We've got an integrator fitting out one hospital, and they need a robot that drives itself through the wards and disinfects empty rooms with UV lamps. So it's a self-driving wheeled base with a UV top, about 60 a year. They'll put their own tops on the same base later. Those have four M8 fixings on 600 × 400 mm and two 8 mm dowels 670 mm apart on the long centre line. A top with its load weighs up to 100 kg.

The site is tight. Keep it under 1 m long, 750 mm wide and 1.85 m high over everything, and under 150 kg with the UV top. It has to turn on the spot within a 1.2 m circle, do 1.2 m/s, climb 1:12 ramps fully loaded and get over 8 mm steps at the lift doors. The docks are 24 V. Reckon on 450 W average draw and three hours between charges. Anyone standing on either side must be able to stop it, and a stopped or flat robot must still roll by hand. People will shove it by the top, so it mustn't go over at 150 N up there.

The hospital stocks 36 W T8 germicidal tubes, 1,200 mm, G13 caps, so use those: at least 250 W of lamps, shining all round, and changeable on site. If something leans on the guard with 40 N, the tubes mustn't get touched. Nobody may be caught in the light: if a person turns up, the lamps go out and stay out until someone resets them. Everything gets wiped down with disinfectant daily.

# The design

**What the site asks of the robot**

I take the base at 90 kg and the UV top at 30 kg, so 120 kg in all, and 190 kg with a full 100 kg on the deck. Three cases set the sizes:
- 190 kg on a 1:12 ramp: 1,864 N × 0.083 = 155 N, plus about 2% rolling drag, so 190 N of thrust.
- The foot or crest of that ramp, where a long wheelbase lifts or squeezes the middle wheels.
- 150 N at the top of the lamps, 1.61 m above the floor.

**Design decisions**

1. **Drive wheels in the middle, a caster near each corner.** The body is 900 × 640 mm with its corners cut by 70 mm, and turns within about 1,035 mm. With the drive axle 275 mm off centre, the far corner would sweep √(725² + 250²) = 767 mm, a 1.53 m circle. That fails the 1.2 m limit.

2. **Casters at x = ±275, y = ±255 mm.** They can hardly go wider: each sweeps a 57 mm radius, which ends 6 mm inside the skin. Placing them further apart lengthwise would steady the robot, but the gap under the middle wheels at a ramp's foot is 275 / 12 / 2 = 11.5 mm, and it grows with that distance.

3. **Sprung drive wheels.** Wheels fixed to the frame would hang in that 11.5 mm gap. Each wheel carrier therefore slides on two 12 mm rods, 13 mm down and 12 mm up.
   - Four springs of 3.06 N/mm, squeezed 39 mm, give 477 N. With about 14 kg of carriers and wheels, the tyres press with about 615 N, half the weight. At the ramp's foot 475 N remain.
   - Round nuts under the springs add up to 24 mm of preload for heavier tops. The tyres then carry about 910 N, and 770 N at the ramp's foot. The laden climb needs a friction of 190 / 770 = 0.25.

4. **Right-angle gearmotors.** Each side has 146 mm between the centre line and its carrier. Motor, brake and encoder take 114 mm of that in line, which leaves 32 mm for a 20:1 gearbox. A right-angle gearbox lays the motor along the robot instead. One motor points forward and one back, so both modules are the same.
   - Torque: 0.64 N m × 20 × 0.9 = 11.5 N m a wheel. At 85 mm radius, two wheels give 270 N against the 190 N needed.
   - Speed: 3,000 / 20 = 150 rpm, or 1.33 m/s on 170 mm wheels.
   - Holding: each 1.3 N m brake holds about 300 N at the tyre, against 155 N for the whole robot.
   - Bearings: two 6204s keep the wheel's load off the gearbox. If the tyres carried all 190 kg, the outer bearing would see 932 × 59 / 22 = 2.5 kN, well under its static rating of about 6.5 kN.

5. **A welded steel frame under a separate deck.** A 4.76 mm base plate, 25.4 mm square tube and a screwed aluminium top plate hold the guide rods at both ends. Four posts carry a 6.35 mm deck with the integrator's bolt pattern. The electronics lie between top plate and deck, and the batteries low beside the axle.

6. **Tubes upright, in two towers.** Lying down, a 1,198 mm tube is longer than the 1 m limit. One central mast would stand where the service hatch belongs. Two towers 456 mm apart, with four tubes each, give 8 × 36 = 288 W and leave the lid free between them.
   - Two 35 × 1.2 mm stainless columns carry each tower. At 150 N each bends with 75 N × 1,145 mm = 86 N m, or 49 MPa.
   - Eight 9.5 mm rods guard each tower's tubes.
   - The upper lamp holders are sprung. To change a tube, it is lifted 90 mm through the open cap, its foot is swung out between two rods, and it is lowered out.

7. **Seeing people.** A safety scanner at each end looks through an 18 mm slot between lower covers and band. Fourteen sonars watch the near field, and a depth camera looks ahead. Each side of the base has a recessed stop button, but at 161 mm above the floor it is too low for someone standing. So each side has a second one, boxed, 1 m up on a tower column. All four feed a safety relay that takes away motor torque and brake supply together, so the spring brakes shut. The upper pair's loop runs through the top's plug, so a later top must close it with buttons of its own before the base will drive.

8. **Lamps that fail dark.** Four motion sensors under the caps lean outward. They sit in one closed loop with the cap switches, so a moving person, an open plug or a dead sensor all break it. They miss someone lying still, so presence sensors, such as radar, must join the loop. Only a key sets it again, with 60 to 100 s to leave the room.

9. **Moving a dead robot.** One handle in the rear face pulls both brake levers through Bowden cables and locks out.

10. **Power.** Two 25.6 V, 30 Ah packs hold 1,536 Wh, or 3.4 h at 450 W. They charge through two rear contacts or a cable socket.

**Making it, 60 a year**

No part earns a mould or press tool at this volume.
- Frame: laser-cut plate and sawn tube, welded in a jig. The guide seats are reamed after welding, because the rods must stay parallel within 0.15 mm of play.
- Covers: 1.52 mm DC01, laser-cut, bent and painted. The body's corners are flat cuts, so a press brake makes them.
- UV housing: 5052 sheet, folded; its lid and hatch are flat 6061.
- Wheel carriers: milled 6061, four set-ups.
- Axles: turned 42CrMo4. The socket's keyway runs out into a cross hole, so that it can be slotted.
- Towers: 304, laser-cut, sawn and welded. Lamp collars are turned brass.
- Sonar and light holders: printed PETG.
- Bought: gearmotors, wheels, casters, bearings, batteries, drivers, safety relay, scanners, sonars, inverter, ballasts, lamps and switches.

**Leads that let it come apart**

- All leads of an end cover part at one blind-mate plug as the cover slides off.
- The Bowden cables stay on the frame.
- Antenna leads hang in loops, so the deck lifts 200 mm before they are unplugged.
- The top's supply runs up one conduit at the rear. The leads of the upper lamp holders and upper stop buttons run inside the columns.

**Assembly and service**

1. Weld and coat the frame; fit the casters.
2. Build both drive modules on the bench and lower them in.
3. Fit the top plate, scanners and loaded electronics tray.
4. Hang the side panels; lower the deck with its band.
5. Fit the housing, pillars and lid, then the wired towers.
6. Screw the deck down through plugged holes in the tower feet. Top, deck and band lift off as one.
7. Slide in the batteries, then the end covers. A pack comes out once its cover and two screws are off.

**Check against the brief**

| Target | Verdict |
|---|---|
| 1,000 × 750 × 1,850 mm | Met: 906 × 657 × 1,652, over end screws, stop buttons and cap lids |
| 150 kg | To be weighed: estimated 120, perhaps 134 with every bought unit, with ballast and guard mesh on top |
| 1.2 m turning circle | Met: about 1,035 mm |
| 1.2 m/s | Met: 1.33 m/s |
| 1:12 ramp, laden | Thrust met, 270 N for 190 N; grip to be tested |
| 8 mm step | To be tested, also with the ballast and its added preload; estimated 9 to 10 mm from rest on a dry floor without them. A full 100 kg top needs about 416 N from tyres that carry 910 N, a friction of 0.46, and must be tried too |
| 100 kg top, M8 and dowels | Pattern met; load to be tested |
| 24 V, 450 W, 3 h | Hours met by calculation with new packs: 3.4 h; lost once they fade below 88%, when they must be replaced. Docks open: the packs need 8 × 3.6 = 28.8 V to fill, so the hospital must be asked what its 24 V docks give |
| 250 W of lamps, all round | Power met: 288 W; light all round to be worked out, then tested, as the columns shade the tubes from the sides: each is 35 mm wide and in line with its tower's 25.5 mm tubes |
| 40 N on the guard | Missed: a rod bends 44 mm, with 55 mm to the tube, but a hand fits between two rods and can reach it. Removable wire mesh must close the gaps; its openings and wire have to be worked out against the light they cost, and it must be tested with 40 N itself |
| Tubes changed on site | To be tested |
| Stop from either side | Met: each side has a button 1,000 mm above the floor and one at 161 mm; later tops need their own upper pair |
| Rolls when flat | The handle frees both brakes; the push it takes to turn the gearboxes is to be tested |
| 150 N at the top | Missed on a ramp, with perhaps nothing in hand, and little on the level: the ballast has to be worked out, then tested |
| Lamps out when a person appears; wiping | Missed for someone lying still, until the presence sensors are added; otherwise to be tested. Wiping to be tested with the hospital's own disinfectant, as alcohol can crack the acrylic |

**Weak spots**

- One caster pair lifts at about (1,177 − 615) × 255 / 1,610 = 89 N at the cap. At 150 N the robot leans about 2.9° lengthwise, or 1.5° sideways, onto its droop stops, and I expect it to go over at about 170 N on a level floor, and nearer 150 N on a ramp. Less load on the tyres would steady it but cost grip on the ramp. Staff should push it by the housing. Steel ballast low in the base must lift the tipping force clear of 150 N on a ramp too; how much has to be worked out from the weighed robot, within 150 kg. It weighs on the casters, so the preload nuts must be turned up for it to keep the 8 mm step; under a full 100 kg they have no travel left, and the ballast must come out, which also leaves the laden climb as it was. The model below has neither this ballast, nor the guard mesh, nor the presence sensors, nor the sheets over the wheel windows, and mustn't be released without all four.
- The middle of each side stands 3.5 mm above the ends, for its bend and pegs, and leaves 14 mm of the scanners' slot. At 15 mm it would leave under 3 mm and hide a triangle, where a corner can strike a leg in a turn. A smaller one remains, as each scanner sees 270°: 92 mm long at the skin and 46 mm deep, watched only by the side sonars. Deck posts and leads also stand in the view, so a test must show that the scanners see a leg there.
- Through the 14 mm slot at the middle of each side, a finger can reach the wheel's window in the top plate, 42 mm in from the skin, and the turning tyre under it. A 1.5 mm steel sheet must be glued over each window. The tyre stays clear of it: its top rises to 170 + 12 = 182 mm, and to less than 188 mm with the 6 mm bump stops squeezed, while the sheet lies at 188.8 mm.
- The preload nuts must be set for each top.

design.py (build123d, millimetres) builds the pieces and their assembly, and ends with product, the parts list, where each made piece names the folder of its shop programs. Part 1 of 5:

FILE: design.py
"""Hospital service robot: a differential-drive base that carries a UV disinfection top. The front is at -x."""

import math

from build123d import *


# Stock
T_THIN, T_COVER, T_TRAY, T_LID, T_PLATE, T_DECK = 1.21, 1.52, 1.9, 3.04, 4.76, 6.35
R_COVER, R_TRAY, R_LID, R_PLATE = 1.6, 2, 3.2, 6  # inside bend radii
RELIEF = 1.5  # notch where two bends meet
LEAD = 0.5  # lead-in chamfer
EDGE_BREAK = 0.3  # routed on the rims of deck and cap lids
# All metal blanks that are too long to tumble have their cut edges brushed round by as much, in the flat; these edges are drawn square
CLEAR = {3: 3.4, 4: 4.5, 5: 5.5, 6: 6.6, 8: 9, 12: 13}  # clearance holes
PITCH = {3: 0.5, 4: 0.7, 5: 0.8, 6: 1, 8: 1.25, 12: 1.75}
SUNK = {3: 6.72, 4: 8.96, 5: 11.2, 6: 13.44, 8: 17.92}  # heads to ISO 10642
CLINCH = {3: 4.2, 4: 5.4, 5: 6.4, 8: 10.5}  # holes for self-clinching nuts
STANDOFF_D = 4.2  # hole for an M3 self-clinching standoff


def four(x, y):
    return [(x, y), (x, -y), (-x, -y), (-x, y)]


def opposite(points):
    """The points, then their twins half a turn round the middle."""
    return [*points, *[(-x, -y) for x, y in points]]


# Frame
BASE_TOP, TOP_Z = 38, 184  # upper face of the base plate, underside of the top plate
BASE_Z, TOP_TOP = BASE_TOP - T_PLATE, TOP_Z + T_PLATE
BASE_INSET = 4  # of the base plate from the outside of the covers
TUBE, TUBE_WALL, TUBE_R = 25.4, 2, 4
WELD_BUSH_D, WELD_BUSH_L = 9, 10  # M5 threads in the rails
RAIL_Z = TOP_Z - TUBE / 2
SIDE_RAIL_Y, CROSS_RAIL_X, LINK_RAIL_Y, END_RAIL_X, SIDE_UPRIGHT_X = 295, 195, 177, 312, 165
UPRIGHT_L = TOP_Z - TUBE - BASE_TOP
SIDE_RAIL_L, CROSS_RAIL_L = 2 * CROSS_RAIL_X + TUBE, 2 * SIDE_RAIL_Y - TUBE
END_RAIL_L, LINK_RAIL_L = 2 * LINK_RAIL_Y + TUBE, END_RAIL_X - CROSS_RAIL_X - TUBE
LINK_RAIL_X = (END_RAIL_X + CROSS_RAIL_X) / 2
UPRIGHTS = four(SIDE_UPRIGHT_X, SIDE_RAIL_Y) + four(END_RAIL_X, LINK_RAIL_Y)
VENT_D = 5  # lets the air out of a tube while it is welded
TOP_END_X, TOP_END_Y, END_SCREW_Y = 333, 232, 90
POSTS, POST_AF, POST_TAP = four(250, 200), 22.225, 20
ANGLE, ANGLE_WALL, ANGLE_L, ANGLE_HOLES = 25.4, 6.35, 34, [(-9, 17), (9, 17)]
WHEEL_WELL, WHEEL_WELL_Y = 178, 214  # open to the side, so that a wheel slides off its axle
WHEEL_WINDOW = (80, 56)  # in the top plate, for a wheel that squeezes its bump stops

# Lower body
LENGTH, WIDTH, CORNER = 900, 640, 70
SKIRT_Z, BODY_TOP = BASE_Z - T_COVER, TOP_TOP + T_COVER
STEP_RISE, STEP_X, STEP_FLANGE = 3.5, 207, 25  # low, so that the scanners look out over the side panels
STEP_TOP = BODY_TOP + STEP_RISE
SEAM_X, SEAM_GAP = 156, 2
NOTCH_L, NOTCH_TOP = 120, 49
FOOT_FLANGE, PANEL_FLANGE, PANEL_LIP = 28, 35, 10
FOOT_SCREW_Y, PANEL_SCREW_X = 303, 110
FOOT_PLAY = 0.5  # an end cover slides on with its top on the top plate and its feet under the base plate
PEG_AF, PEG_H, PEG_D, PEG_PIN, PEG_SLOT = 9.525, STEP_RISE - 0.6, 5, 3, 6
PEG_STUD, PEG_NECK, PEG_RELIEF = 12, 3.8, 1.6
END_SCREW = (92, 50)  # y and z of the two screws in each end face
ANGLE_SCREWS = opposite([(LENGTH / 2 - T_COVER - v, END_SCREW[0] + u) for u, v in ANGLE_HOLES])
LEDGE_X, LEDGE_Y = 322, 215  # inner edges of the end covers' tops
LIGHT_Z, LIGHT_H, LIGHT_WRAP, LIGHT_PROUD = 99, 10, 35, 1.5
LIGHT_SLOT, LIGHT_SLOT_WRAP, LIGHT_BRIDGE = 6.5, 30, 4
LED, LED_PITCH, LED_GAP, LED_TAPE = (3.5, 2.8, 1), 15, 4, (12, 1)  # the diodes face the slot across a gap
LED_PLUG, LED_PLUGS = (8, 8, 7), (-7, 7)  # in and out
LIGHT_HOLDER_H, LIGHT_HOLDER_T, LIGHT_HOLDER_R, LIGHT_FOOT = 26, 7, 2, 12  # the strip's back sticks on this bridge
LED_BACK = T_COVER + LED_GAP + LED[2] + LED_TAPE[1]
LED_DEPTH = LED_BACK + LED_PLUG[2]
CORNER_FACE = CORNER * math.sqrt(2)
EYE_D, EYE_PITCH = 16, 25
EYE_L = 12
SONAR_Z, SONAR_Y, SIDE_SONAR_X, SIDE_SONAR_Z = 62, 165, 104, 71
SONAR_SCREWS, SONAR_PILOT, SONAR_PLUG = [(20.5, 7.5), (-20.5, -7.5)], 1.9, 8
HOLDER = (50, 24, EYE_L - T_COVER)
CAMERA_Z, CAMERA_WINDOW, CAMERA_RIM = 104, (78, 16), 2.5
CAMERA, CAMERA_SCREW_Y = (90, 25, 25), 22.5  # RealSense D435
TAB_REACH, TAB_W, TAB_TOP, TAB_LEG, TAB_FOOT = CAMERA[2] + 0.5, 64, 10, -17, -29  # an end cover's bracket for camera or charge block
TAB_X = LENGTH / 2 - T_COVER - TAB_REACH
BAY_W, BAY_Z, BAY_X = 228, 129, 404
BAY_RUN = LENGTH / 2 - T_COVER - BAY_X
BAY_SLOPE = BAY_RUN * math.sqrt(2)
FASCIA, FASCIA_AT = (222, 58), 32
DISPLAY_X, BEZEL, BEZEL_T, SCREEN, KEY_X, KEY_D = -66, (84, 58), 3, (58, 40), 86, 19
DISPLAY_SCREWS = four(36, 21) + opposite([(0, 24.5)])
STOP_X, STOP_Z, STOP_WINDOW, STOP_DEPTH, STOP_HEAD = 288, 161, (56, 50), 16, 30
STOP_HOLE, STOP_STROKE = 22.3, 4  # IEC 60947-5-1 panel hole
CONTACT_Y, CONTACT_D, CONTACT_STUD, CONTACT_THREAD, CONTACT_ROOM = 64, 22, 17, 19, 30
CHARGE_BLOCK, BLOCK_TAP, CONTACT_HOLE, CONTACT_SHANK = (160, 30, 25), 10, 8.5, (8.3, 20)
CONTACT_WASHER_T, CONTACT_NUT_T, LUG, LUG_REACH = 1.6, 5.2, (12, 1), 22  # a lead's lug lies between two nuts, so no plastic is in its clamp
CHARGE_SOCKET_Y = -156  # for a charger's cable

# Band and deck
BAND_L, BAND_W, BAND_R, BAND_Z, DECK_Z = 810, 616, 25, 208, 310
RING_OPENING = (660, 500)
DECK_L, DECK_W = 746, 610
DECK_TOP, POST_L = DECK_Z + T_DECK, DECK_Z - TOP_TOP
DECK_SCREWS = four(350, 120) + four(350, 255)
FUSE_WINDOW, FUSE_WINDOW_Y = (200, 90), -205  # under the hatch, over the isolator, the fuses and the top's plug
ACCESS_D = 20  # in foot plates and housing floor over each deck screw, so that top, deck and band lift off as one
BAND_STRIP, BAND_STRIP_SCREW = (26, 556), (-391, 86)  # on the front ledge
ANTENNA, ANTENNA_STUD, ANTENNA_Y, ANTENNA_Z = (46, 15), (12, 12), 150, 260  # two, outside the band's rear wall
DOWELS, DOWEL_D, DOWEL_SEAT = opposite([(335, 0)]), 8, 7.98
CONDUIT_X, CONDUIT_Z, CONDUIT_D = 389, 430, 21
CONDUIT_Y, CONDUIT_BORE, GLAND_D = 60, 16, 20  # M20 fittings

# Casters
CASTER_X, CASTER_Y, CASTER_D, CASTER_W, TRAIL = 275, 255, 65, 54, 20
CASTER_H, CASTER_WELL = 90, 62
BRIDGE_L, BRIDGE_W = 136, 70

# Drive module, from the inboard face of its carrier outward
WHEEL_D, WHEEL_W, TRACK, HUB_D = 170, 45, 500, 154
AXLE_Z, RATIO = WHEEL_D / 2, 20
CARRIER_Y, CARRIER_W, CARRIER_H, CARRIER_HALF = 146, 76, 60, 34
WING_Y, WING_STEP, WING_R = 48, 44, 10
EAR_R, EAR_Z, EAR_T, EAR_STEP = 17, -23, 15, 85  # an ear is cut down to lie under its spring
EAR_TOP = EAR_Z + EAR_T
BEARING_D, BEARING_BORE, BEARING_W, BEARING_GAP, SHOULDER_D = 47, 20, 14, 8, 40  # 6204-2RS
BEARING_Y = 184
PILOT_D, PILOT_DEPTH, BOLT_CIRCLE, FLANGE_T = 50, 12, 70, 8  # square flange of a size 60 planetary gearbox, with plain holes
SHAFT_D, SHAFT_L, SHAFT_KEY, SHAFT_KEY_L, SHAFT_KEY_TOP = 14, 35, 5, 25, 9.3  # DIN 6885 keyway
SOCKET_D, SOCKET_L, SOCKET_DEPTH, SOCKET_KEYWAY, RUN_OUT_D = 26, 32, 31, 27, 6  # the keyway runs out into a cross hole
WHEEL_KEY, WHEEL_KEY_L, WHEEL_KEY_SEAT, WHEEL_KEY_TOP = 6, 22, 3.5, 12.8  # DIN 6885 key
HUB_IN, HUB_OUT, DISH_D, HUB_HOLE_D, HUB_HOLE_CIRCLE = -12, 16, 138, 25, 84
STACK_L = 2 * BEARING_W + BEARING_GAP
SLEEVE_L = TRACK / 2 + HUB_IN - BEARING_Y - STACK_L
AXLE_L = TRACK / 2 + HUB_OUT - 1 - BEARING_Y
KEY_AT = AXLE_L - 3 - WHEEL_KEY_L / 2
BEARING_SEAT_D, HUB_SEAT_D, AXLE_THREAD = 20.01, 19.97, 20  # k5 under the bearings, a slip fit in the hub
SEAL, CAP_D, CAP_T, CAP_BORE = (26, 37, 7), 82, 9, 30  # DIN 3760 seal
CAP_SPIGOT = CARRIER_Y + CARRIER_W - BEARING_Y - STACK_L
WASHER_D, WASHER_T = 32, 7
MOTOR_SIZE, MOTOR_Y, MOTOR_X, MOTOR_L, BRAKE_L, ENCODER_L = 60, 80, 62, 70, 26, 18
MOTOR_LEADS, MOTOR_LEAD_Z = (-13, 0, 13), 38  # power, brake and encoder plugs
LEVER_PIVOT, LEVER_ARM, LEVER_W, LEVER_T, ANCHOR_X = (BRAKE_L / 2, 36), 40, 12, 4, 42  # a brake's hand release and the seat of its Bowden cable
LEVER_Y, RELEASE_STROKE, RELEASE_L, BOWDEN_D = MOTOR_Y + LEVER_PIVOT[1] + LEVER_ARM, 10, 40, 5  # one handle in the rear face pulls both
RELEASE_DEPTH, RELEASE_HOLE, RELEASE_ARM = STOP_DEPTH + T_COVER + 1, 40, (33.5, 24, 44)  # it stays on the frame, and the cover's pocket passes over it
LEVER_SWING = round(math.degrees(RELEASE_STROKE / LEVER_ARM), 1)
GUIDE_X, GUIDE_Y, DROOP, BUMP = 106, 240, 13, 12  # the foot or crest of a 1:12 ramp takes 11.5
ROD_D, ROD_PLAY, SPIGOT_D, SPIGOT_L, ROD_TAP = 12, 0.15, 10, 4, 14
BLOCK_D, BLOCK_H, BLOCK_SEAT, BLOCK_PRESS = 25, 5, 14, 0.05  # pressed into jig-reamed holes, which keep a carrier's rods parallel
ROD_L = TOP_Z - BASE_TOP - 2 * BLOCK_H
BUSH_D, BUSH_PRESS, BUSH_L, BUSH_FLANGE, BUSH_FLANGE_T = 16, 0.06, 18, 19, 2
GUIDE_L, GUIDE_BORE, GUIDE_NECK, GUIDE_COLLAR, GUIDE_PRESS = 90, 13, 20, (28, 2), 0.05  # a sleeve in each ear holds its two bushes far apart
GUIDE_THREAD, GUIDE_PITCH, GUIDE_RELIEF, GUIDE_THREAD_END = 22, 1.5, 2.5, 48
NUT_D, NUT_H, NUT_SPIGOT, NUT_AT, TOMMY_D, TOMMY_HOLES = 34, 7, 2, 14, 4, 8  # a pair, jammed with two tommy bars through the side opening
# 3.06 N/mm and 119 N each: the tyres carry 620 N, near half the weight, and keep 480 at the foot of the ramp.
# A heavier top takes 1 mm more on the nuts for each 2.6 kg, up to 24 mm and 910 N at the rated load
SPRING_D, SPRING_WIRE, SPRING_COILS, SPRING_FREE = 33, 3, 10, 117
SPRING_PILOT = SPRING_D - 2 * SPRING_WIRE - 0.5
SEAT_T, SEAT_SPIGOT, SEAT_RECESS, BUMP_D, BUFFER_BORE = 3, 4, (20, 4), 18, 11
CLIP, CLIP_AT = (9, 18.5, 1.1), ROD_L - 3.5  # DIN 6799; it holds seat and spring down until the top plate is on
GUIDE_Z, SEAT_Z = AXLE_Z + EAR_TOP, TOP_Z - BLOCK_H - SEAT_T
GUIDE_TOP, SPRING_Z = AXLE_Z + EAR_Z + GUIDE_L, GUIDE_Z + NUT_AT + NUT_H
SPRING_L = SEAT_Z - SPRING_Z
DROOP_T = AXLE_Z + EAR_Z - BUSH_FLANGE_T - DROOP - BASE_TOP - BLOCK_H
BUMP_L = SEAT_Z - SEAT_SPIGOT - GUIDE_TOP - BUSH_FLANGE_T - BUMP
GUIDES = opposite([(GUIDE_X, GUIDE_Y), (-GUIDE_X, GUIDE_Y)])

# Batteries and scanners
BATTERY, BATTERY_AT, BATTERY_POLES, BATTERY_POLE_Z = (280, 160, 112), (177, -58), (48, 36), 60
BATTERY_PLUG, PLUG_ROOM = (8, 28, 16), 0.8  # blind-mate, on the pack's inner end
PLUG_AT = (-BATTERY[0] / 2 - 20, sum(BATTERY_POLES) / 2, T_COVER + BATTERY_POLE_Z)  # the back of its socket
PLUG_SCREWS, PLUG_BRACKET, PLUG_FOOT, PLUG_FOOT_SCREW, PLUG_WAY = (-22, 22), (60, 76), 16.5, 10.5, (28, 16)
PAD = (80, 15, 2)  # foam of 3 mm as squeezed
STRAP_X, STRAP_W, STRAP_FOOT, STRAP_STUD_Y, TRAY_LIP = 75, 30, 24, 94, 20
KEEPER_X, WING_X, KEEPER_MOUTH = -104, (-113, 121), (16, 6)  # a tray slides between two strips and under two keepers
STRIP, STRIP_X, STRIP_LEAD, STRIP_PLAY = (100, 12), 63, (30, 7), 0.8
STRIP_Y = BATTERY[1] / 2 + STRAP_FOOT + STRIP_PLAY
TONGUE_W, TONGUE_LIP, LOCK_X, LOCK_Y = 48, 24, 245, 12  # its tongue is its handle, is screwed down, and takes one of the end cover's screws
TONGUE_X, TONGUE_Y = LENGTH / 2 - T_COVER - BATTERY_AT[0], -END_SCREW[0] - BATTERY_AT[1]
LIP_Y = TONGUE_Y + TONGUE_W / 2 + 2 * RELIEF
KEEPER_D, KEEPER_T, KEEPER_NECK, KEEPER_GAP = 16, 3, 9, 2
KEEPERS = opposite([(BATTERY_AT[0] + KEEPER_X, BATTERY_AT[1] + s * STRAP_STUD_Y) for s in (1, -1)])
LOCKS = opposite([(BATTERY_AT[0] + LOCK_X, BATTERY_AT[1] + TONGUE_Y + s * LOCK_Y) for s in (1, -1)])
COVER_PLUG_Y, COVER_HOOD, COVER_FLANGE = 150, (34, 20, 22), (56, 3)  # all leads of an end cover part at one blind-mate plug as it slides off
COVER_PLUG_X, COVER_PLUG_Z = TAB_X - T_TRAY, BASE_TOP + PLUG_AT[2]
COVER_SOCKET_X = COVER_PLUG_X - COVER_HOOD[2] + PLUG_AT[0] + BATTERY[0] / 2
PLUG_BRACKETS = [(BATTERY_AT[0] + PLUG_AT[0], BATTERY_AT[1] + PLUG_AT[1]), (COVER_SOCKET_X, COVER_PLUG_Y)]
PLUG_FEET = [foot for x, y in PLUG_BRACKETS for foot in opposite([(x - PLUG_FOOT_SCREW, y + v) for v in PLUG_SCREWS])]
SCANNER_X, SCANNER_Z, SCANNER_SLOT, SCANNER_SCREWS = 366, 267, 58, four(22, 22)  # it hangs head down, above the battery's way out
BRACKET_W, BRACKET_TOE, BRACKET_BACK, BRACKET_NOSE = 70, -104, -46, 32
BRACKET_HOLES = [(x, y) for x in (-94, -76) for y in (-24, 24)]
BRACKET_SCREWS = opposite([(SCANNER_X + x, y) for x, y in BRACKET_HOLES])

# Electronics
TRAY_L, TRAY_W, TRAY_RISE, TRAY_FLANGE, TRAY_SCREW_Y = 456, 540, 25, 15, (-170, 0, 170)
TRAY_Z = TOP_TOP + TRAY_RISE
TRAY_TOP = TRAY_Z + T_TRAY
TRAY_SCREWS = [(x, y) for x in (CROSS_RAIL_X, -CROSS_RAIL_X) for y in TRAY_SCREW_Y]
MID_SLOT, END_SLOT, END_SLOT_AT, GROMMET_D = (64, 220), (30, 112), (255, 102), 14  # cable ways
SONAR_WAY = (140, 274)
GROMMETS = opposite([SONAR_WAY])
DRIVER, DRIVER_AT, DRIVER_SCREWS = (140, 80, 34), (128, 78), opposite([(0, 46)])
COMPUTER, COMPUTER_AT, COMPUTER_SCREWS = (180, 115, 45), (-40, 200), four(97, 40)
ROUTER, ROUTER_AT, ROUTER_SCREWS = (83, 74, 25), (-130, 60), opposite([(0, 43)])
DIN_L, DIN_Y, DIN_SCREW_X, DIN_DEPTH, DIN_H = 448, -222, (-140, 42, 146), 76, 66  # EN 60715 rail, 35 x 7.5
CONVERTER_X, CHARGER_X, TERMINAL_X, AUX_FUSE_X, CHARGE_FUSE_X = -197, -152.5, -101, -58, -38
ISOLATOR_X, TOP_FUSE_X, FUSE_X, TOP_PLUG_X, CONTACTOR_X = 0, 38, 62.5, 88, 124
SAFETY, SAFETY_X = (67.5, 101, 124), 118  # 120 deep, too deep to stand under the deck: it lies on its side, on an upright rail
SAFETY_RAIL_L, SAFETY_TAB, SAFETY_SCREW_X = 60, 70, (-20, 20)
DIN_ROWS = (16, 28, 40, 52)  # heights of the terminals
UNIT_SCREWS = [*opposite([(DRIVER_AT[0] + x, DRIVER_AT[1] + y) for x, y in DRIVER_SCREWS]),
               *[(COMPUTER_AT[0] + x, COMPUTER_AT[1] + y) for x, y in COMPUTER_SCREWS],
               *[(ROUTER_AT[0] + x, ROUTER_AT[1] + y) for x, y in ROUTER_SCREWS]]
LUG_T = 2  # of the bought units' feet
BOARD_T, BOARD_RISE = 1.6, 10
BOARD, BOARD_AT, BOARD_HOLES = (160, 100), (128, -64), four(75, 45) + opposite([(0, 45)])
PLUGS = {"rear sonars": (60, 40), "right sonars": (40, 40), "rear lights": (20, 40), "right brake": (-20, 40), "computer": (-40, 40), "front sonars": (-60, 40),
         "display": (-72, 20), "front lights": (-72, 0), "left brake": (-72, -20), "left sonars": (-60, -40), "charger": (-40, -40), "key": (-20, -40),
         "supply": (20, -40), "converter": (40, -40), "safety relay": (60, -40), "top": (72, -10), "drivers": (72, 15)}

# UV top
LID_TOP = 462
LID_Z, HOUSING_H = LID_TOP - T_LID, LID_TOP - DECK_TOP
FLOOR_TOP = DECK_TOP + T_COVER
LID_GAP, LID_TAPE = 1.4, 2  # foam tape on the lid's edge, squeezed 30% by the housing's wall
TAPE_W, TAPE_T = 5, T_LID - T_TRAY  # foam tape of 1.6 mm as squeezed
GASKET_T, GASKET_SQUEEZE = 1, 0.2  # under each foot plate
TOWER_Z = LID_TOP + GASKET_T - GASKET_SQUEEZE
TOWER_X, TOWER_L, TOWER_W, FOOT_W = 228, 276, 510, 520
COLUMN, COLUMN_R, COLUMN_Y, COLUMN_L = 34.925, 2.4, 235, 1140
COLUMN_WALL, COLUMN_WAY, GUARD_TAP = 1.2, 22, 14
COLUMN_DROP, COLUMN_DOOR_Z, COLUMN_ROOM = 144, -88, 39  # a column runs on down to the housing's floor
STOP_BOX, STOP_BOX_Z, STOP_BOX_SCREWS, STOP_GLAND = (40, 50, 46), 535, opposite([(0, 31)]), (12, 2)  # 1 m above the floor, on one column of each tower
SHOE, SHOE_R, SHOE_H, SHOE_LEAD = 31.75, 1.5, 25, 2  # the block that it stands over
SHOES = four(TOWER_X, COLUMN_Y)
CAP_STUB = (82, 225)
SENSORS = [(-CAP_STUB[0], s * CAP_STUB[1]) for s in (1, -1)]  # a motion sensor looks down and out from each outer corner
SENSOR_D, SENSOR_L, SENSOR_TILT, SENSOR_SLOT = 12, 20, 30, (15, 12.4)  # leaning out along the diagonals, the four see to above the horizon all round
WEDGE_D, WEDGE_WALL, WEDGE_H = 15.875, 1.6, 5.5  # a seat on each side of the sheet
SENSOR_REACH = WEDGE_H + T_THIN / 2 / math.cos(math.radians(SENSOR_TILT))
CAP_SCREWS, CAP_SPACER = [*[(-x, y) for x, y in SENSORS], (-110, 106), (-110, -106)], 45
CAP_Z, CAP_H = TOWER_Z + T_TRAY + COLUMN_L, T_THIN + CAP_SPACER
CAP_SWITCH, CAP_SWITCH_D = (210, 26), 12
LAMP_PITCH = 106
LAMP_Y = [LAMP_PITCH * (k - 1.5) for k in range(4)]
GUARD_X, GUARD_D = 74, 9.525
GUARDS = [(x, y) for x in (-GUARD_X, GUARD_X) for y in LAMP_Y]
LAMP_D, LAMP_L, LAMP_PIN, LAMP_PIN_PITCH = 25.5, 1198, 7, 12.7  # T8 tube with G13 caps
# A lamp is changed by hand under 1.75 m: take off the cap's lid, the holder rail and the upper ring nut, slide that collar down the tube,
# lift the tube 90 mm, swing its foot out between two guard rods, and lower it out of the cap.
G13_D, SOCKET_H, HOLDER_RAIL, RAIL_SPACER, RAIL_SCREWS = 28, 20, (30, 350), 35, opposite([(0, LAMP_PITCH)])
# The upper holders are sprung and sit at mid-stroke: 4 mm each way takes a tube of up to 1199.4 (IEC 60081) and the tower's scatter
SPRUNG_H, PLUNGER, PLUNGER_OUT, PLUNGER_FLOAT = 25, (24, 12), 5, 4
LAMP_Z = CAP_Z + T_THIN + RAIL_SPACER - SPRUNG_H - LAMP_L
COLLAR_D, COLLAR_NECK, COLLAR_L, COLLAR_FLANGE, COLLAR_RIM = 37, 33, 30, 4, 10
COLLAR_BORE, LAMP_SEAL = 28.6, (24, 33, 4)  # for tubes of up to 28 (IEC 60081), which touch only the seal's lip
COLLAR_THREAD, COLLAR_PITCH, COLLAR_SPIGOT, COLLAR_PILOT, COLLAR_RELIEF, COLLAR_UNDERCUT = 33, 1.5, 10, 1, 2.5, 30.8
RING_NUT_D, RING_NUT_H = 42, 8
CHANNEL_W, CHANNEL_L, CHANNEL_FLANGE = 64, 348, 84
CHANNEL_DEPTH = TOWER_Z - LAMP_Z + SOCKET_H + T_COVER
LID_WINDOW, LID_SLOT = (180, 376), (80, 2 * COLUMN_Y + COLUMN_ROOM)  # one opening, which a wired tower passes
TOWER_ACCESS = [(x + TOWER_X, y) for x, y in POSTS if x < 0]
PILLAR_AF, PILLAR_STUD, PILLAR_TAP, TOWER_SCREWS = 14.287, 15, 16, four(72, 200)
PILLAR_NECK, PILLAR_RELIEF = 6.2, 2
PILLAR_L = LID_Z - FLOOR_TOP
PILLARS = opposite([(x - TOWER_X, y) for x, y in TOWER_SCREWS])  # the outer four are the deck's 600 x 400 pattern
HATCH, HATCH_Y, HATCH_GAP = (172, 480), -5, 1
LEDGE_IN, LEDGE_OUT, LEDGE_HINGE = 9, 17, 6  # the frame under the hatch's edge, narrow between the hinges' nuts
LEDGE_HOLES = [(s * (HATCH[0] / 2 + 10), y) for s in (1, -1) for y in (-200, 0, 200)]
HATCH_LOCK_Y, HATCH_LOCK_L, CAM_SQUARE, CAM_T, HATCH_EARTH = HATCH[1] / 2 - 25, 14, 7, 2, (60, -205)
HINGE_X, HINGE_L, HINGE_LEAF, HINGE_R, HINGE_SCREW = 52, 50, 16, 3, (15, 10)
HINGE_Y = HATCH_Y - HATCH[1] / 2 - HATCH_GAP / 2
LEDGE_SCREWS = [(x, HATCH_Y + y) for x, y in LEDGE_HOLES]
HATCH_OPEN = 180 + 2 * math.degrees(math.atan(HINGE_R / (DECK_W / 2 + HINGE_Y)))
GAMEPAD_AT, GAMEPAD_H = (-12, -175), 43
CLIP_POST, CLIP_POST_AT = (5, 5, 17), (23, 32)
STICKS, CROSS_KEY_AT, BUTTONS_AT = [(-36, 27), (19, 11)], (-20, 11), (37, 25)
BALLAST, BALLAST_Z, BALLAST_STUD = (260, 40, 30), -35, 138  # one on each wall of a tower's socket channel
INVERTER, INVERTER_Y, INVERTER_STUDS = (120, 210, 58), 70, four(68, 80)
EARTH_STUD = (120, -55)
FUSE_COVER, COVER_STUDS = (244, 112), opposite([(113, 0)])
LAMP_CONTACTOR, LAMP_CONTACTOR_AT, LAMP_CONTACTOR_STUDS = (40, 50, 62), (110, 110), opposite([(0, 31)])  # in the inverter's feed
ARM_AT = (170, 400)  # the key that arms the lamps, in the housing's rear wall
UNIT_STUDS = [*[(x, INVERTER_Y + y) for x, y in INVERTER_STUDS], *[(LAMP_CONTACTOR_AT[0] + x, LAMP_CONTACTOR_AT[1] + y) for x, y in LAMP_CONTACTOR_STUDS]]
FUSE_STUDS = [(x, FUSE_WINDOW_Y + y) for x, y in COVER_STUDS]
STUDS = [*UNIT_STUDS, EARTH_STUD, *FUSE_STUDS]
LAMP_BOARD, LAMP_BOARD_AT, LAMP_BOARD_HOLES = (130, 70), (0, -110), four(60, 30)
LAMP_PLUGS = {"supply": (-46, 28), "inverter": (-24, 28), "contactor": (0, 28), "base": (22, 28), "arm key": (44, 28),
              "fan": (44, -28), "rear tower": (20, -28), "front tower": (-20, -28), "rear stop": (-38, -28), "front stop": (-48, -28)}
FAN, FAN_T, FAN_GUARD_T, FAN_SCREW, FAN_AT = 80, 25, 1.6, 35.75, (-110, 385)  # 80 mm fan
SLOT_W, SLOT_PITCH, INLET = 5, 10, (20, 60)  # vent slots: the inlet's count and length

MIN = (Align.CENTER, Align.CENTER, Align.MIN)
MAX = (Align.CENTER, Align.CENTER, Align.MAX)
OVER = Rot(180, 0, 0)


def outline(*corners):
    """A flat face through corners (x, y) or (x, y, radius)."""
    if sum(a[0] * b[1] - a[1] * b[0] for a, b in zip(corners, corners[1:] + corners[:1])) < 0:
        corners = corners[::-1]
    points, turns, edges = [Vector(*c[:2]) for c in corners], [], []
    for k, here in enumerate(points):
        back, on = (points[k - 1] - here).normalized(), (points[(k + 1) % len(points)] - here).normalized()
        radius, half = (*corners[k], 0)[2], math.radians(back.get_angle(on)) / 2
        reach = radius / math.tan(half)
        turns.append((here + back * reach, here + (back + on).normalized() * radius * (1 / math.sin(half) - 1) if radius else None, here + on * reach))
    for before, (start, middle, end) in zip(turns[-1:] + turns, turns):
        if (start - before[2]).length > 1e-6:
            edges.append(Edge.make_line(before[2], start))
        if middle is not None:
            edges.append(Edge.make_three_point_arc(start, middle, end))
    return Face(Wire(edges))


def bent(points, t, r):
    """The section of a sheet of thickness t that lies to the left of a line through the points; r is the inside radius of its bends."""
    ways = [(Vector(*b) - Vector(*a)).normalized() for a, b in zip(points, points[1:])]
    near, far = [], []
    for point, a, b in zip(points, ways[:1] + ways, ways + ways[-1:]):
        shift, turn = Vector(-a.Y - b.Y, a.X + b.X) * t / (1 + a.dot(b)), a.cross(b).Z
        radii = (0, 0) if abs(turn) < 1e-9 else (r + t, r) if turn > 0 else (r, r + t)
        near.append((*point, radii[0]))
        far.append((point[0] + shift.X, point[1] + shift.Y, radii[1]))
    return outline(*near, *far[::-1])


def octagon(inset=0):
    """The corners of the lower body in plan, anticlockwise from the rear right."""
    x, y, c = LENGTH / 2 - inset, WIDTH / 2 - inset, CORNER - inset * (2 - math.sqrt(2))
    return [(x, y - c), (x - c, y), (c - x, y), (-x, y - c), (-x, c - y), (c - x, -y), (x - c, -y), (x, c - y)]


def facing(x, y, z, heading):
    """A place on an upright wall: z points out of it along the heading, and y points up."""
    c, s = math.cos(math.radians(heading)), math.sin(math.radians(heading))
    return Plane((x, y, z), x_dir=(-s, c, 0), z_dir=(c, s, 0)).location


def holes(points, d, depth=None, on=Location()):
    with Locations(*[on * Pos(*p) for p in points]):
        Hole(d / 2, depth)


def sunk_holes(points, size, on):
    with Locations(*[on * Pos(*p) for p in points]):
        CounterSinkHole(CLEAR[size] / 2, SUNK[size] / 2, counter_sink_angle=90)


def tapped(size, depth, on):
    """A blind thread, and the drilled hole that runs three pitches past it."""
    holes([(0, 0)], size, depth, on)
    holes([(0, 0)], round(size - PITCH[size] + 0.01, 1), depth + 3 * PITCH[size], on)


def pan(length, width, height, t, r):
    """A floor with four walls folded up; the long walls lap the short ones at the corners."""
    x, y, edge = length / 2, width / 2, r + t + RELIEF
    extrude(Plane.YZ * bent([(-y, height), (-y, 0), (y, 0), (y, height)], t, r), x - edge, both=True)
    extrude(Plane.XZ * bent([(-x, height), (-x, 0), (x, 0), (x, height)], t, r), y - edge, both=True)
    with Locations((0, y - t / 2, edge), (0, t / 2 - y, edge)):
        Box(length, t, height - edge, align=MIN)
    with Locations((x - t / 2, 0, edge), (t / 2 - x, 0, edge)):
        Box(t, width - 2 * t - 0.4, height - edge, align=MIN)


def ring(outside, bore, length, lead=LEAD):
    """The half section of a plain ring with its edges broken."""
    a, b = bore / 2, outside / 2
    return Plane.XZ * outline((a + lead, 0), (b - lead, 0), (b, lead), (b, length - lead), (b - lead, length), (a + lead, length), (a, length - lead), (a, lead))


def square_tube(size, wall, r):
    with BuildSketch() as section:
        RectangleRounded(size, size, r)
        RectangleRounded(size - 2 * wall, size - 2 * wall, r - wall, mode=Mode.SUBTRACT)
    return section.sketch


# Places on the skin, for the rear end and the right side; the front end and the left side are half a turn round
TURN = (Rot(0, 0, 0), Rot(0, 0, 180))
CORNER_X, CORNER_Y = (LENGTH - CORNER) / 2, (WIDTH - CORNER) / 2
CORNERS = [facing(CORNER_X, -CORNER_Y, 0, -45), facing(CORNER_X, CORNER_Y, 0, 45)]
END_FACE, SIDE_FACE = facing(LENGTH / 2, 0, 0, 0), facing(0, WIDTH / 2, 0, 90)
END_SONARS = [CORNERS[0] * Pos(0, SONAR_Z), *[END_FACE * Pos(y, SONAR_Z) for y in (-SONAR_Y, 0, SONAR_Y)], CORNERS[1] * Pos(0, SONAR_Z)]
SIDE_SONARS = [SIDE_FACE * Pos(x, SIDE_SONAR_Z) for x in (SIDE_SONAR_X, -SIDE_SONAR_X)]
STOPS = [facing(STOP_X, WIDTH / 2, STOP_Z, 90), facing(STOP_X, -WIDTH / 2, STOP_Z, -90)]
EYES = opposite([(EYE_PITCH / 2, 0)])
BAY = Plane((T_COVER - LENGTH / 2, 0, BAY_Z), x_dir=(0, -1, 0), z_dir=(-1, 0, 1)).location
REAR_WALL = facing(DECK_L / 2, 0, 0, 0)
RELEASE = END_FACE * Pos(LEVER_Y, STOP_Z)
CHARGE_SOCKET = END_FACE * Pos(CHARGE_SOCKET_Y, STOP_Z)
CHANNEL_WALLS = [turn * facing(CHANNEL_W / 2, 0, BALLAST_Z, 0) for turn in TURN]
COLUMN_DOOR = facing(0, -COLUMN / 2, COLUMN_DOOR_Z, -90)
COLUMN_STOP = facing(0, COLUMN / 2, STOP_BOX_Z, 90)
LIGHT_WINGS = {s: Pos(s * CORNER_FACE / 2, 0) * Rot(0, s * 45, 0) for s in (1, -1)}  # the walls on either side of a corner
ANTENNAS = [facing(BAND_L / 2, s * ANTENNA_Y, ANTENNA_Z, 0) for s in (1, -1)]
SAFETY_WALL = facing(SAFETY_X, TRAY_W / 2 - T_TRAY, T_TRAY + SAFETY[0] / 2, -90) * Rot(0, 0, -90)
SENSOR_SLOTS = [Pos(x, y, T_THIN / 2) * Rot(0, 0, math.copysign(135, y)) for x, y in SENSORS]


# ---- Frame

def make_base_plate():
    with BuildPart() as plate:
        with BuildSketch():
            add(outline(*[(*p, 5) for p in octagon(BASE_INSET)]))
            with Locations(*four(CASTER_X, CASTER_Y + CASTER_WELL)):
                RectangleRounded(2 * CASTER_WELL, 4 * CASTER_WELL, 25, mode=Mode.SUBTRACT)
            with Locations(*opposite([(0, WHEEL_WELL_Y + WHEEL_WELL / 2)])):
                RectangleRounded(WHEEL_WELL, WHEEL_WELL, 8, mode=Mode.SUBTRACT)
        extrude(amount=T_PLATE)
        holes(GUIDES, BLOCK_SEAT)
        holes(UPRIGHTS, 2 * VENT_D)
        holes(base_threads(), 4)
    return plate.part


def base_threads():
    return four(PANEL_SCREW_X, FOOT_SCREW_Y) + KEEPERS + LOCKS + PLUG_FEET + ANGLE_SCREWS


def make_upright():
    with BuildPart() as upright:
        extrude(square_tube(TUBE, TUBE_WALL, TUBE_R), UPRIGHT_L)
    return upright.part


def rail(length, spots, d):
    """A square tube along x with holes in its upper wall."""
    with BuildPart() as tube:
        extrude(Plane.YZ * square_tube(TUBE, TUBE_WALL, TUBE_R), length / 2, both=True)
        holes([(x, 0) for x in spots], d, TUBE / 2, Pos(0, 0, TUBE / 2))
    return tube.part


def make_side_rail():
    return rail(SIDE_RAIL_L, (-PANEL_SCREW_X, PANEL_SCREW_X), WELD_BUSH_D)


def make_cross_rail():
    return rail(CROSS_RAIL_L, TRAY_SCREW_Y, WELD_BUSH_D)


def make_end_rail():
    return rail(END_RAIL_L, (-END_SCREW_Y, END_SCREW_Y), WELD_BUSH_D)


def make_link_rail():
    with BuildPart() as link:
        extrude(Plane.YZ * square_tube(TUBE, TUBE_WALL, TUBE_R), LINK_RAIL_L / 2, both=True)
    return link.part


def make_caster_bridge():
    x, top = BRIDGE_L / 2, CASTER_H + T_PLATE - BASE_TOP
    with BuildPart() as bridge:
        extrude(Plane.XZ * bent([(x, 0), (x, top), (-x, top), (-x, 0)], T_PLATE, R_PLATE), BRIDGE_W / 2, both=True)
        holes([(0, 0)], CLEAR[12])
    return bridge.part


def make_cover_angle():
    with BuildPart() as angle:
        extrude(Plane.YZ * outline((0, 0), (ANGLE, 0), (ANGLE, ANGLE_WALL), (ANGLE_WALL, ANGLE_WALL), (ANGLE_WALL, ANGLE), (0, ANGLE)), ANGLE_L / 2, both=True)
        holes([(0, END_SCREW[1] - BASE_TOP)], 5, 2 * ANGLE_WALL, Plane.XZ.location)
        holes(ANGLE_HOLES, CLEAR[4])
    return angle.part


def make_release_bracket():
    """An arm from the rear end rail; the release's barrel bears on the face at z = 0."""
    out, back, height = RELEASE_ARM
    reach = LENGTH / 2 - RELEASE_DEPTH - END_RAIL_X - TUBE / 2
    with BuildPart() as bracket:
        extrude(Plane.XZ * bent([(out, -reach), (out, 0), (-back, 0)], T_PLATE, R_PLATE), height / 2, both=True)
        holes([(0, 0)], STOP_HOLE)
    return bracket.part


def make_top_plate():
    x, y = SIDE_RAIL_L / 2, SIDE_RAIL_Y + TUBE / 2
    half = [(TOP_END_X, -TOP_END_Y, 10), (TOP_END_X, TOP_END_Y, 10), (x, TOP_END_Y, 10), (x, y, 5), (-x, y, 5), (-x, TOP_END_Y, 10)]
    with BuildPart() as plate:
        with BuildSketch():
            add(outline(*half, *[(-u, -v, r) for u, v, r in half]))
            RectangleRounded(*MID_SLOT, 12, mode=Mode.SUBTRACT)
            with Locations(*opposite([END_SLOT_AT])):
                RectangleRounded(*END_SLOT, 12, mode=Mode.SUBTRACT)
            with Locations(*opposite([(0, TRACK / 2)])):
                RectangleRounded(*WHEEL_WINDOW, 8, mode=Mode.SUBTRACT)
        extrude(amount=T_PLATE)
        holes(GROMMETS, GROMMET_D)
        holes(GUIDES, BLOCK_SEAT)
        holes(POSTS, CLEAR[8])
        holes(BRACKET_SCREWS, CLINCH[4])
        holes(TRAY_SCREWS + four(PANEL_SCREW_X, SIDE_RAIL_Y) + four(END_RAIL_X, END_SCREW_Y), CLEAR[5])
    return plate.part


def make_deck_post():
    with BuildPart() as post:
        with BuildSketch():
            RegularPolygon(POST_AF / 2, 6, major_radius=False)
        extrude(amount=POST_L)
        tapped(8, POST_TAP, Pos(0, 0, POST_L))
        tapped(8, POST_TAP, OVER)
    return post.part


def make_panel_peg():
    pin, neck, top = PEG_D / 2, PEG_NECK / 2, PEG_H + PEG_PIN
    with BuildPart() as peg:
        with BuildSketch():
            RegularPolygon(PEG_AF / 2, 6, major_radius=False)
        extrude(amount=PEG_H)
        revolve(Plane.XZ * outline((0, -PEG_STUD), (2.5 - LEAD, -PEG_STUD), (2.5, LEAD - PEG_STUD), (2.5, -PEG_RELIEF), (neck, -PEG_RELIEF), (neck, 0), (pin, 0),
                                   (pin, top - LEAD), (pin - LEAD, top), (0, top)), Axis.Z)
    return peg.part


# ---- Drive module

def carrier_plan():
    """The right half of the carrier seen from above: a boss for the bearings, and a wing that reaches round the wheel to its guide."""
    ear = GUIDE_Y - CARRIER_Y + EAR_R
    return [(CARRIER_HALF, 0, 2), (CARRIER_HALF, WING_Y, WING_R), (GUIDE_X + EAR_R, WING_Y, EAR_R), (GUIDE_X + EAR_R, ear, EAR_R),
            (GUIDE_X - EAR_R, ear, EAR_R), (GUIDE_X - EAR_R, CARRIER_W, WING_R)]


def flange_bolts():
    return four(BOLT_CIRCLE / math.sqrt(8), BOLT_CIRCLE / math.sqrt(8))


def make_wheel_carrier():
    inboard, outboard = Plane.XZ.location, Plane.XZ.offset(-CARRIER_W).location * OVER
    with BuildPart() as carrier:
        extrude(outline(*carrier_plan(), *[(-x, y, r) for x, y, r in carrier_plan()[::-1]]), CARRIER_H / 2, both=True)
        with Locations((WING_STEP + GUIDE_X / 2, CARRIER_W, EAR_Z), (-WING_STEP - GUIDE_X / 2, CARRIER_W, EAR_Z)):
            Box(GUIDE_X, 2 * CARRIER_W, CARRIER_H, align=MAX, mode=Mode.SUBTRACT)
        with Locations((EAR_STEP + GUIDE_X / 2, CARRIER_W, EAR_TOP), (-EAR_STEP - GUIDE_X / 2, CARRIER_W, EAR_TOP)):
            Box(GUIDE_X, 2 * CARRIER_W, CARRIER_H, align=MIN, mode=Mode.SUBTRACT)
        with Locations(*[(x, GUIDE_Y - CARRIER_Y, EAR_TOP) for x in (-GUIDE_X, GUIDE_X)]):
            CounterSinkHole(GUIDE_THREAD / 2, GUIDE_THREAD / 2 + LEAD, counter_sink_angle=90)
        with Locations(outboard):
            CounterSinkHole(BEARING_D / 2, BEARING_D / 2 + LEAD, STACK_L + CAP_SPIGOT, 90)
        with Locations(inboard):
            CounterSinkHole(PILOT_D / 2, PILOT_D / 2 + LEAD, PILOT_DEPTH, 90)
            Hole(SHOULDER_D / 2)
        holes(flange_bolts(), CLEAR[5], on=inboard)
    return carrier.part


def make_axle():
    socket, seat, hub, bore = SOCKET_D / 2, BEARING_SEAT_D / 2, HUB_SEAT_D / 2, SHAFT_D / 2
    with BuildPart() as axle:
        revolve(Plane.XZ * outline((0, SOCKET_DEPTH - SOCKET_L), (bore, SOCKET_DEPTH - SOCKET_L), (bore, LEAD - SOCKET_L), (bore + LEAD, -SOCKET_L),
                                   (socket - LEAD, -SOCKET_L), (socket, LEAD - SOCKET_L), (socket, 0), (seat, 0), (seat, STACK_L), (hub, STACK_L + 1),
                                   (hub, AXLE_L - 1), (hub - 1, AXLE_L), (0, AXLE_L)), Axis.Z)
        tapped(8, AXLE_THREAD, Pos(0, 0, AXLE_L))
        with Locations((SHAFT_KEY_TOP / 2, 0, -SOCKET_L)):
            Box(SHAFT_KEY_TOP, SHAFT_KEY, SOCKET_KEYWAY, align=MIN, mode=Mode.SUBTRACT)
        holes([(0, SOCKET_KEYWAY - SOCKET_L)], RUN_OUT_D, socket, Plane.YZ.offset(socket).location)
        with BuildSketch(Plane.YZ.offset(BEARING_BORE / 2 - WHEEL_KEY_SEAT)):
            with Locations((0, KEY_AT)):
                SlotOverall(WHEEL_KEY_L, WHEEL_KEY, rotation=90)
        extrude(amount=WHEEL_KEY, mode=Mode.SUBTRACT)
    return axle.part


def make_inner_spacer():
    with BuildPart() as spacer:
        revolve(ring(SOCKET_D, BEARING_BORE + 0.2, BEARING_GAP, 0.3), Axis.Z)
    return spacer.part


def make_outer_spacer():
    with BuildPart() as spacer:
        revolve(ring(BEARING_D - 0.2, SHOULDER_D, BEARING_GAP, 0.3), Axis.Z)
    return spacer.part


def make_seal_sleeve():
    with BuildPart() as sleeve:
        revolve(ring(SEAL[0], BEARING_BORE, SLEEVE_L), Axis.Z)
    return sleeve.part


def make_seal_cap():
    spigot, seal, rim, relief = BEARING_D / 2 - 0.05, SEAL[1] / 2, CAP_D / 2, SHOULDER_D / 2
    with BuildPart() as cap:
        revolve(Plane.XZ * outline((relief, -CAP_SPIGOT), (spigot - LEAD, -CAP_SPIGOT), (spigot, LEAD - CAP_SPIGOT), (spigot, 0), (rim - LEAD, 0), (rim, LEAD),
                                   (rim, CAP_T - LEAD), (rim - LEAD, CAP_T), (seal + LEAD, CAP_T), (seal, CAP_T - LEAD), (seal, CAP_T - SEAL[2]),
                                   (CAP_BORE / 2, CAP_T - SEAL[2]), (CAP_BORE / 2, 0), (relief, 0)), Axis.Z)
        holes(flange_bolts(), CLEAR[5])
    return cap.part


def make_wheel_washer():
    with BuildPart() as washer:
        Cylinder(WASHER_D / 2, WASHER_T, align=MIN)
        chamfer(washer.edges().filter_by(GeomType.CIRCLE), LEAD)
        sunk_holes([(0, 0)], 8, Pos(0, 0, WASHER_T))
    return washer.part


def make_guide_rod():
    shank, spigot, groove, lip = (ROD_D - ROD_PLAY) / 2, SPIGOT_D / 2 - 0.02, CLIP[0] / 2, CLIP_AT + CLIP[2] + 0.05
    with BuildPart() as rod:
        revolve(Plane.XZ * outline((0, -SPIGOT_L), (spigot - LEAD, -SPIGOT_L), (spigot, LEAD - SPIGOT_L), (spigot, 0), (shank - 0.3, 0), (shank, 0.3),
                                   (shank, CLIP_AT), (groove, CLIP_AT), (groove, lip), (shank, lip), (shank, ROD_L - 0.3), (shank - 0.3, ROD_L),
                                   (spigot, ROD_L), (spigot, ROD_L + SPIGOT_L - LEAD), (spigot - LEAD, ROD_L + SPIGOT_L), (0, ROD_L + SPIGOT_L)), Axis.Z)
        tapped(6, ROD_TAP, Pos(0, 0, ROD_L + SPIGOT_L))
        tapped(6, ROD_TAP, Pos(0, 0, -SPIGOT_L) * OVER)
    return rod.part

def make_guide_block():
    seat, rim = (BLOCK_SEAT + BLOCK_PRESS) / 2, BLOCK_D / 2
    with BuildPart() as block:
        revolve(Plane.XZ * outline((0, -T_PLATE), (seat - LEAD, -T_PLATE), (seat, LEAD - T_PLATE), (seat, 0), (rim - LEAD, 0), (rim, LEAD), (rim, BLOCK_H - LEAD),
                                   (rim - LEAD, BLOCK_H), (0, BLOCK_H)), Axis.Z)
        with Locations((0, 0, BLOCK_H)):
            CounterSinkHole(SPIGOT_D / 2, SPIGOT_D / 2 + LEAD, SPIGOT_L, 90)
        holes([(0, 0)], CLEAR[6])
    return block.part


def make_guide_bush():
    bore, seat, flange = ROD_D / 2, (BUSH_D + BUSH_PRESS) / 2, BUSH_FLANGE / 2
    with BuildPart() as bush:
        revolve(Plane.XZ * outline((bore + LEAD, -BUSH_L), (seat - LEAD, -BUSH_L), (seat, 1 - BUSH_L), (seat, 0), (flange, 0), (flange, BUSH_FLANGE_T),
                                   (bore + LEAD, BUSH_FLANGE_T), (bore, BUSH_FLANGE_T - LEAD), (bore, LEAD - BUSH_L)), Axis.Z)
    return bush.part


def make_guide_sleeve():
    """Its collar bears on the carrier's ear at z = 0."""
    seat, rim, collar, thread, neck = (GUIDE_THREAD + GUIDE_PRESS) / 2, GUIDE_COLLAR[0] / 2, GUIDE_COLLAR[1], GUIDE_THREAD / 2, GUIDE_NECK / 2
    undercut, start, top = neck - 0.1, collar + GUIDE_RELIEF, GUIDE_L - EAR_T
    with BuildPart() as guide:
        revolve(Plane.XZ * outline((0, -EAR_T), (seat - LEAD, -EAR_T), (seat, 1 - EAR_T), (seat, 0), (rim, 0), (rim, collar), (undercut, collar), (undercut, start),
                                   (thread, start), (thread, GUIDE_THREAD_END), (neck, GUIDE_THREAD_END + thread - neck), (neck, top), (0, top)), Axis.Z)
        Hole(GUIDE_BORE / 2)
        with Locations(Pos(0, 0, top), Pos(0, 0, -EAR_T) * OVER):
            CounterSinkHole(BUSH_D / 2, BUSH_D / 2 + LEAD, BUSH_L + 1, 90)
    return guide.part


def make_preload_nut():
    bore, rim, pilot, top = GUIDE_THREAD / 2, NUT_D / 2, SPRING_PILOT / 2, NUT_H + NUT_SPIGOT
    with BuildPart() as nut:
        revolve(Plane.XZ * outline((bore, 0), (rim - LEAD, 0), (rim, LEAD), (rim, NUT_H - LEAD), (rim - LEAD, NUT_H), (pilot, NUT_H), (pilot, top - LEAD),
                                   (pilot - LEAD, top), (bore, top)), Axis.Z)
        with PolarLocations(rim, TOMMY_HOLES), Locations(Pos(0, 0, NUT_H / 2) * Rot(0, 90, 0)):
            Hole(TOMMY_D / 2, TOMMY_D)
    return nut.part


def make_spring_seat():
    bore, pilot, rim, recess, floor = ROD_D / 2 + 0.1, SPRING_PILOT / 2, NUT_D / 2, SEAT_RECESS[0] / 2, SEAT_T - SEAT_RECESS[1]
    with BuildPart() as seat:
        revolve(Plane.XZ * outline((bore, -SEAT_SPIGOT), (pilot - LEAD, -SEAT_SPIGOT), (pilot, LEAD - SEAT_SPIGOT), (pilot, 0), (rim, 0), (rim, SEAT_T - LEAD),
                                   (rim - LEAD, SEAT_T), (recess, SEAT_T), (recess, floor), (bore, floor)), Axis.Z)
    return seat.part


def sleeve(outside, bore, length):
    with BuildPart() as tube:
        Cylinder(outside / 2, length, align=MIN)
        Hole(bore / 2)
    return tube.part


def make_spring():
    return sleeve(SPRING_D, SPRING_D - 2 * SPRING_WIRE, SPRING_L)


def make_droop_stop():
    return sleeve(BLOCK_D, BUFFER_BORE, DROOP_T)


def make_bump_stop():
    return sleeve(BUMP_D, BUFFER_BORE, BUMP_L)


# ---- Battery, scanner and electronics mounts

def make_battery_tray():
    x, y, edge = BATTERY[0] / 2 + PAD[2] + T_COVER, BATTERY[1] / 2, R_COVER + T_COVER + RELIEF
    mouth, neck = KEEPER_MOUTH[0] / 2, KEEPER_NECK / 2 + 0.4
    with BuildPart() as tray:
        extrude(Plane.XZ * bent([(-x, TRAY_LIP), (-x, 0), (x - edge, 0)], T_COVER, R_COVER), y, both=True)
        extrude(Plane.XZ.offset(-y) * bent([(0, 0), (x, 0), (x, TRAY_LIP)], T_COVER, R_COVER), y - LIP_Y)
        extrude(Plane.XZ.offset(-TONGUE_Y) * bent([(0, 0), (TONGUE_X, 0), (TONGUE_X, TONGUE_LIP)], T_COVER, R_COVER), TONGUE_W / 2, both=True)
        with BuildSketch():
            with Locations((sum(WING_X) / 2, 0)):
                RectangleRounded(WING_X[1] - WING_X[0], BATTERY[1] + 2 * STRAP_FOOT, 2)
            with Locations(*[(WING_X[0], s * STRAP_STUD_Y) for s in (1, -1)]):
                SlotCenterToCenter(2 * (KEEPER_X - WING_X[0]), 2 * neck, mode=Mode.SUBTRACT)
                add(outline((0, -mouth), (KEEPER_MOUTH[1], -neck), (KEEPER_MOUTH[1], neck), (0, mouth)), mode=Mode.SUBTRACT)
        extrude(amount=T_COVER)
        holes(four(STRAP_X, STRAP_STUD_Y), 4)
        holes([(LOCK_X, TONGUE_Y + s * LOCK_Y) for s in (1, -1)], CLEAR[4])
        holes([(TONGUE_Y, END_SCREW[1] - BASE_TOP)], CLINCH[5], 2 * T_COVER, facing(TONGUE_X, 0, 0, 0))
    return tray.part


def make_guide_strip():
    x, y = STRIP[0] / 2, STRIP[1]
    with BuildPart() as strip:
        extrude(outline((-x, 0), (x - STRIP_LEAD[0], 0), (x, STRIP_LEAD[1], 2), (x, y), (-x, y)), T_PLATE)
    return strip.part


def make_battery_strap():
    y, foot, top = BATTERY[1] / 2 + 0.8, BATTERY[1] / 2 + STRAP_FOOT, BATTERY[2] + PAD[2]
    with BuildPart() as strap:
        extrude(Plane.YZ * bent([(-foot, 0), (-y, 0), (-y, top), (y, top), (y, 0), (foot, 0)], T_COVER, R_COVER), STRAP_W / 2, both=True)
        holes(opposite([(0, STRAP_STUD_Y)]), CLEAR[5])
    return strap.part


def make_tray_keeper():
    bore, neck, rim, top = CLEAR[4] / 2, KEEPER_NECK / 2, KEEPER_D / 2, KEEPER_GAP + KEEPER_T
    with BuildPart() as keeper:
        revolve(Plane.XZ * outline((bore, 0), (neck, 0), (neck, KEEPER_GAP), (rim - 1, KEEPER_GAP), (rim, KEEPER_GAP + 1), (rim, top - LEAD), (rim - LEAD, top), (bore, top)), Axis.Z)
    return keeper.part


def make_plug_bracket():
    """The socket for a battery or an end cover bears on the face at x = 0."""
    face = Plane.YZ.location * Pos(0, PLUG_AT[2])
    with BuildPart() as bracket:
        extrude(Plane.XZ * bent([(-PLUG_FOOT, 0), (0, 0), (0, PLUG_BRACKET[1])], T_TRAY, R_TRAY), PLUG_BRACKET[0] / 2, both=True)
        holes([(-PLUG_FOOT_SCREW, y) for y in PLUG_SCREWS], CLEAR[4])
        holes([(y, 0) for y in PLUG_SCREWS], CLEAR[4], 2 * T_TRAY, face)
        window(panel(*PLUG_WAY, 4), face, 2 * T_TRAY)
    return bracket.part


def make_scanner_bracket():
    top = SCANNER_Z - TOP_TOP
    with BuildPart() as bracket:
        extrude(Plane.XZ * bent([(BRACKET_TOE, 0), (BRACKET_BACK, 0), (BRACKET_BACK, top), (BRACKET_NOSE, top)], T_LID, R_LID), BRACKET_W / 2, both=True)
        holes(BRACKET_HOLES, CLEAR[4])
        holes(SCANNER_SCREWS, CLEAR[3])
    return bracket.part


def make_cover_bracket():
    """The camera or the charge block bears on the face at z = 0, and a cover's plug on its back; y is up."""
    with BuildPart() as bracket:
        extrude(Plane.YZ * bent([(TAB_TOP, 0), (TAB_LEG, 0), (TAB_LEG, TAB_REACH), (TAB_FOOT, TAB_REACH)], T_TRAY, R_TRAY), TAB_W / 2, both=True)
        holes(opposite([(CAMERA_SCREW_Y, 0)]), CLEAR[3])
    return bracket.part


def make_charge_block():
    with BuildPart() as block:
        Box(*CHARGE_BLOCK, align=MIN)
        holes(opposite([(CONTACT_Y, 0)]), CONTACT_HOLE)
        for x in (-CAMERA_SCREW_Y, CAMERA_SCREW_Y):
            tapped(3, BLOCK_TAP, Pos(x, 0, 0) * OVER)
    return block.part


def make_charge_contact():
    head, stud, end, neck, step = CONTACT_D / 2, 3, -CHARGE_BLOCK[2] - CONTACT_STUD, CONTACT_SHANK[0] / 2, -CONTACT_SHANK[1]
    with BuildPart() as contact:
        revolve(Plane.XZ * outline((0, end), (stud - 0.6, end), (stud, end + 0.6), (stud, step - 1), (neck, step), (neck, 0), (head, 0), (head, 3), (head - 1, 4), (0, 4)), Axis.Z)
    return contact.part


def make_electronics_tray():
    y = TRAY_W / 2
    with BuildPart() as tray:
        extrude(Plane.YZ * bent([(-y, TRAY_FLANGE), (-y, 0), (y, 0), (y, TRAY_FLANGE)], T_TRAY, R_TRAY), TRAY_L / 2, both=True)
        with BuildSketch():
            RectangleRounded(*MID_SLOT, 12)
        extrude(amount=T_TRAY, mode=Mode.SUBTRACT)
        extrude(SAFETY_WALL * panel(SAFETY_RAIL_L, SAFETY_TAB, 3), -T_TRAY)
        holes([(x, 0) for x in SAFETY_SCREW_X], CLINCH[4], 2 * T_TRAY, SAFETY_WALL)
        holes(TRAY_SCREWS, CLEAR[5])
        holes(UNIT_SCREWS + [(x, DIN_Y) for x in DIN_SCREW_X], CLINCH[4])
        holes(BOARD_HOLES, STANDOFF_D, on=Pos(*BOARD_AT))
    return tray.part


def bare_board(size, spots):
    with BuildPart() as board:
        with BuildSketch():
            Rectangle(*size)
        extrude(amount=BOARD_T)
        holes(spots, 3.2)
    return board.part


def make_control_board():
    return bare_board(BOARD, BOARD_HOLES)


def make_lamp_board():
    return bare_board(LAMP_BOARD, LAMP_BOARD_HOLES)


# ---- Covers; both end covers are drawn at the rear, and the front one is turned round

def window(shape, on, depth=2 * T_COVER):
    """Cuts a sketch through the wall at that place."""
    extrude(on * shape, depth, both=True, mode=Mode.SUBTRACT)


def slot(length, width):
    return outline(*[(x, y, width / 2) for x, y in four(length / 2, width / 2)])


def panel(length, width, r=0):
    return outline(*[(x, y, r) for x, y in four(length / 2, width / 2)])
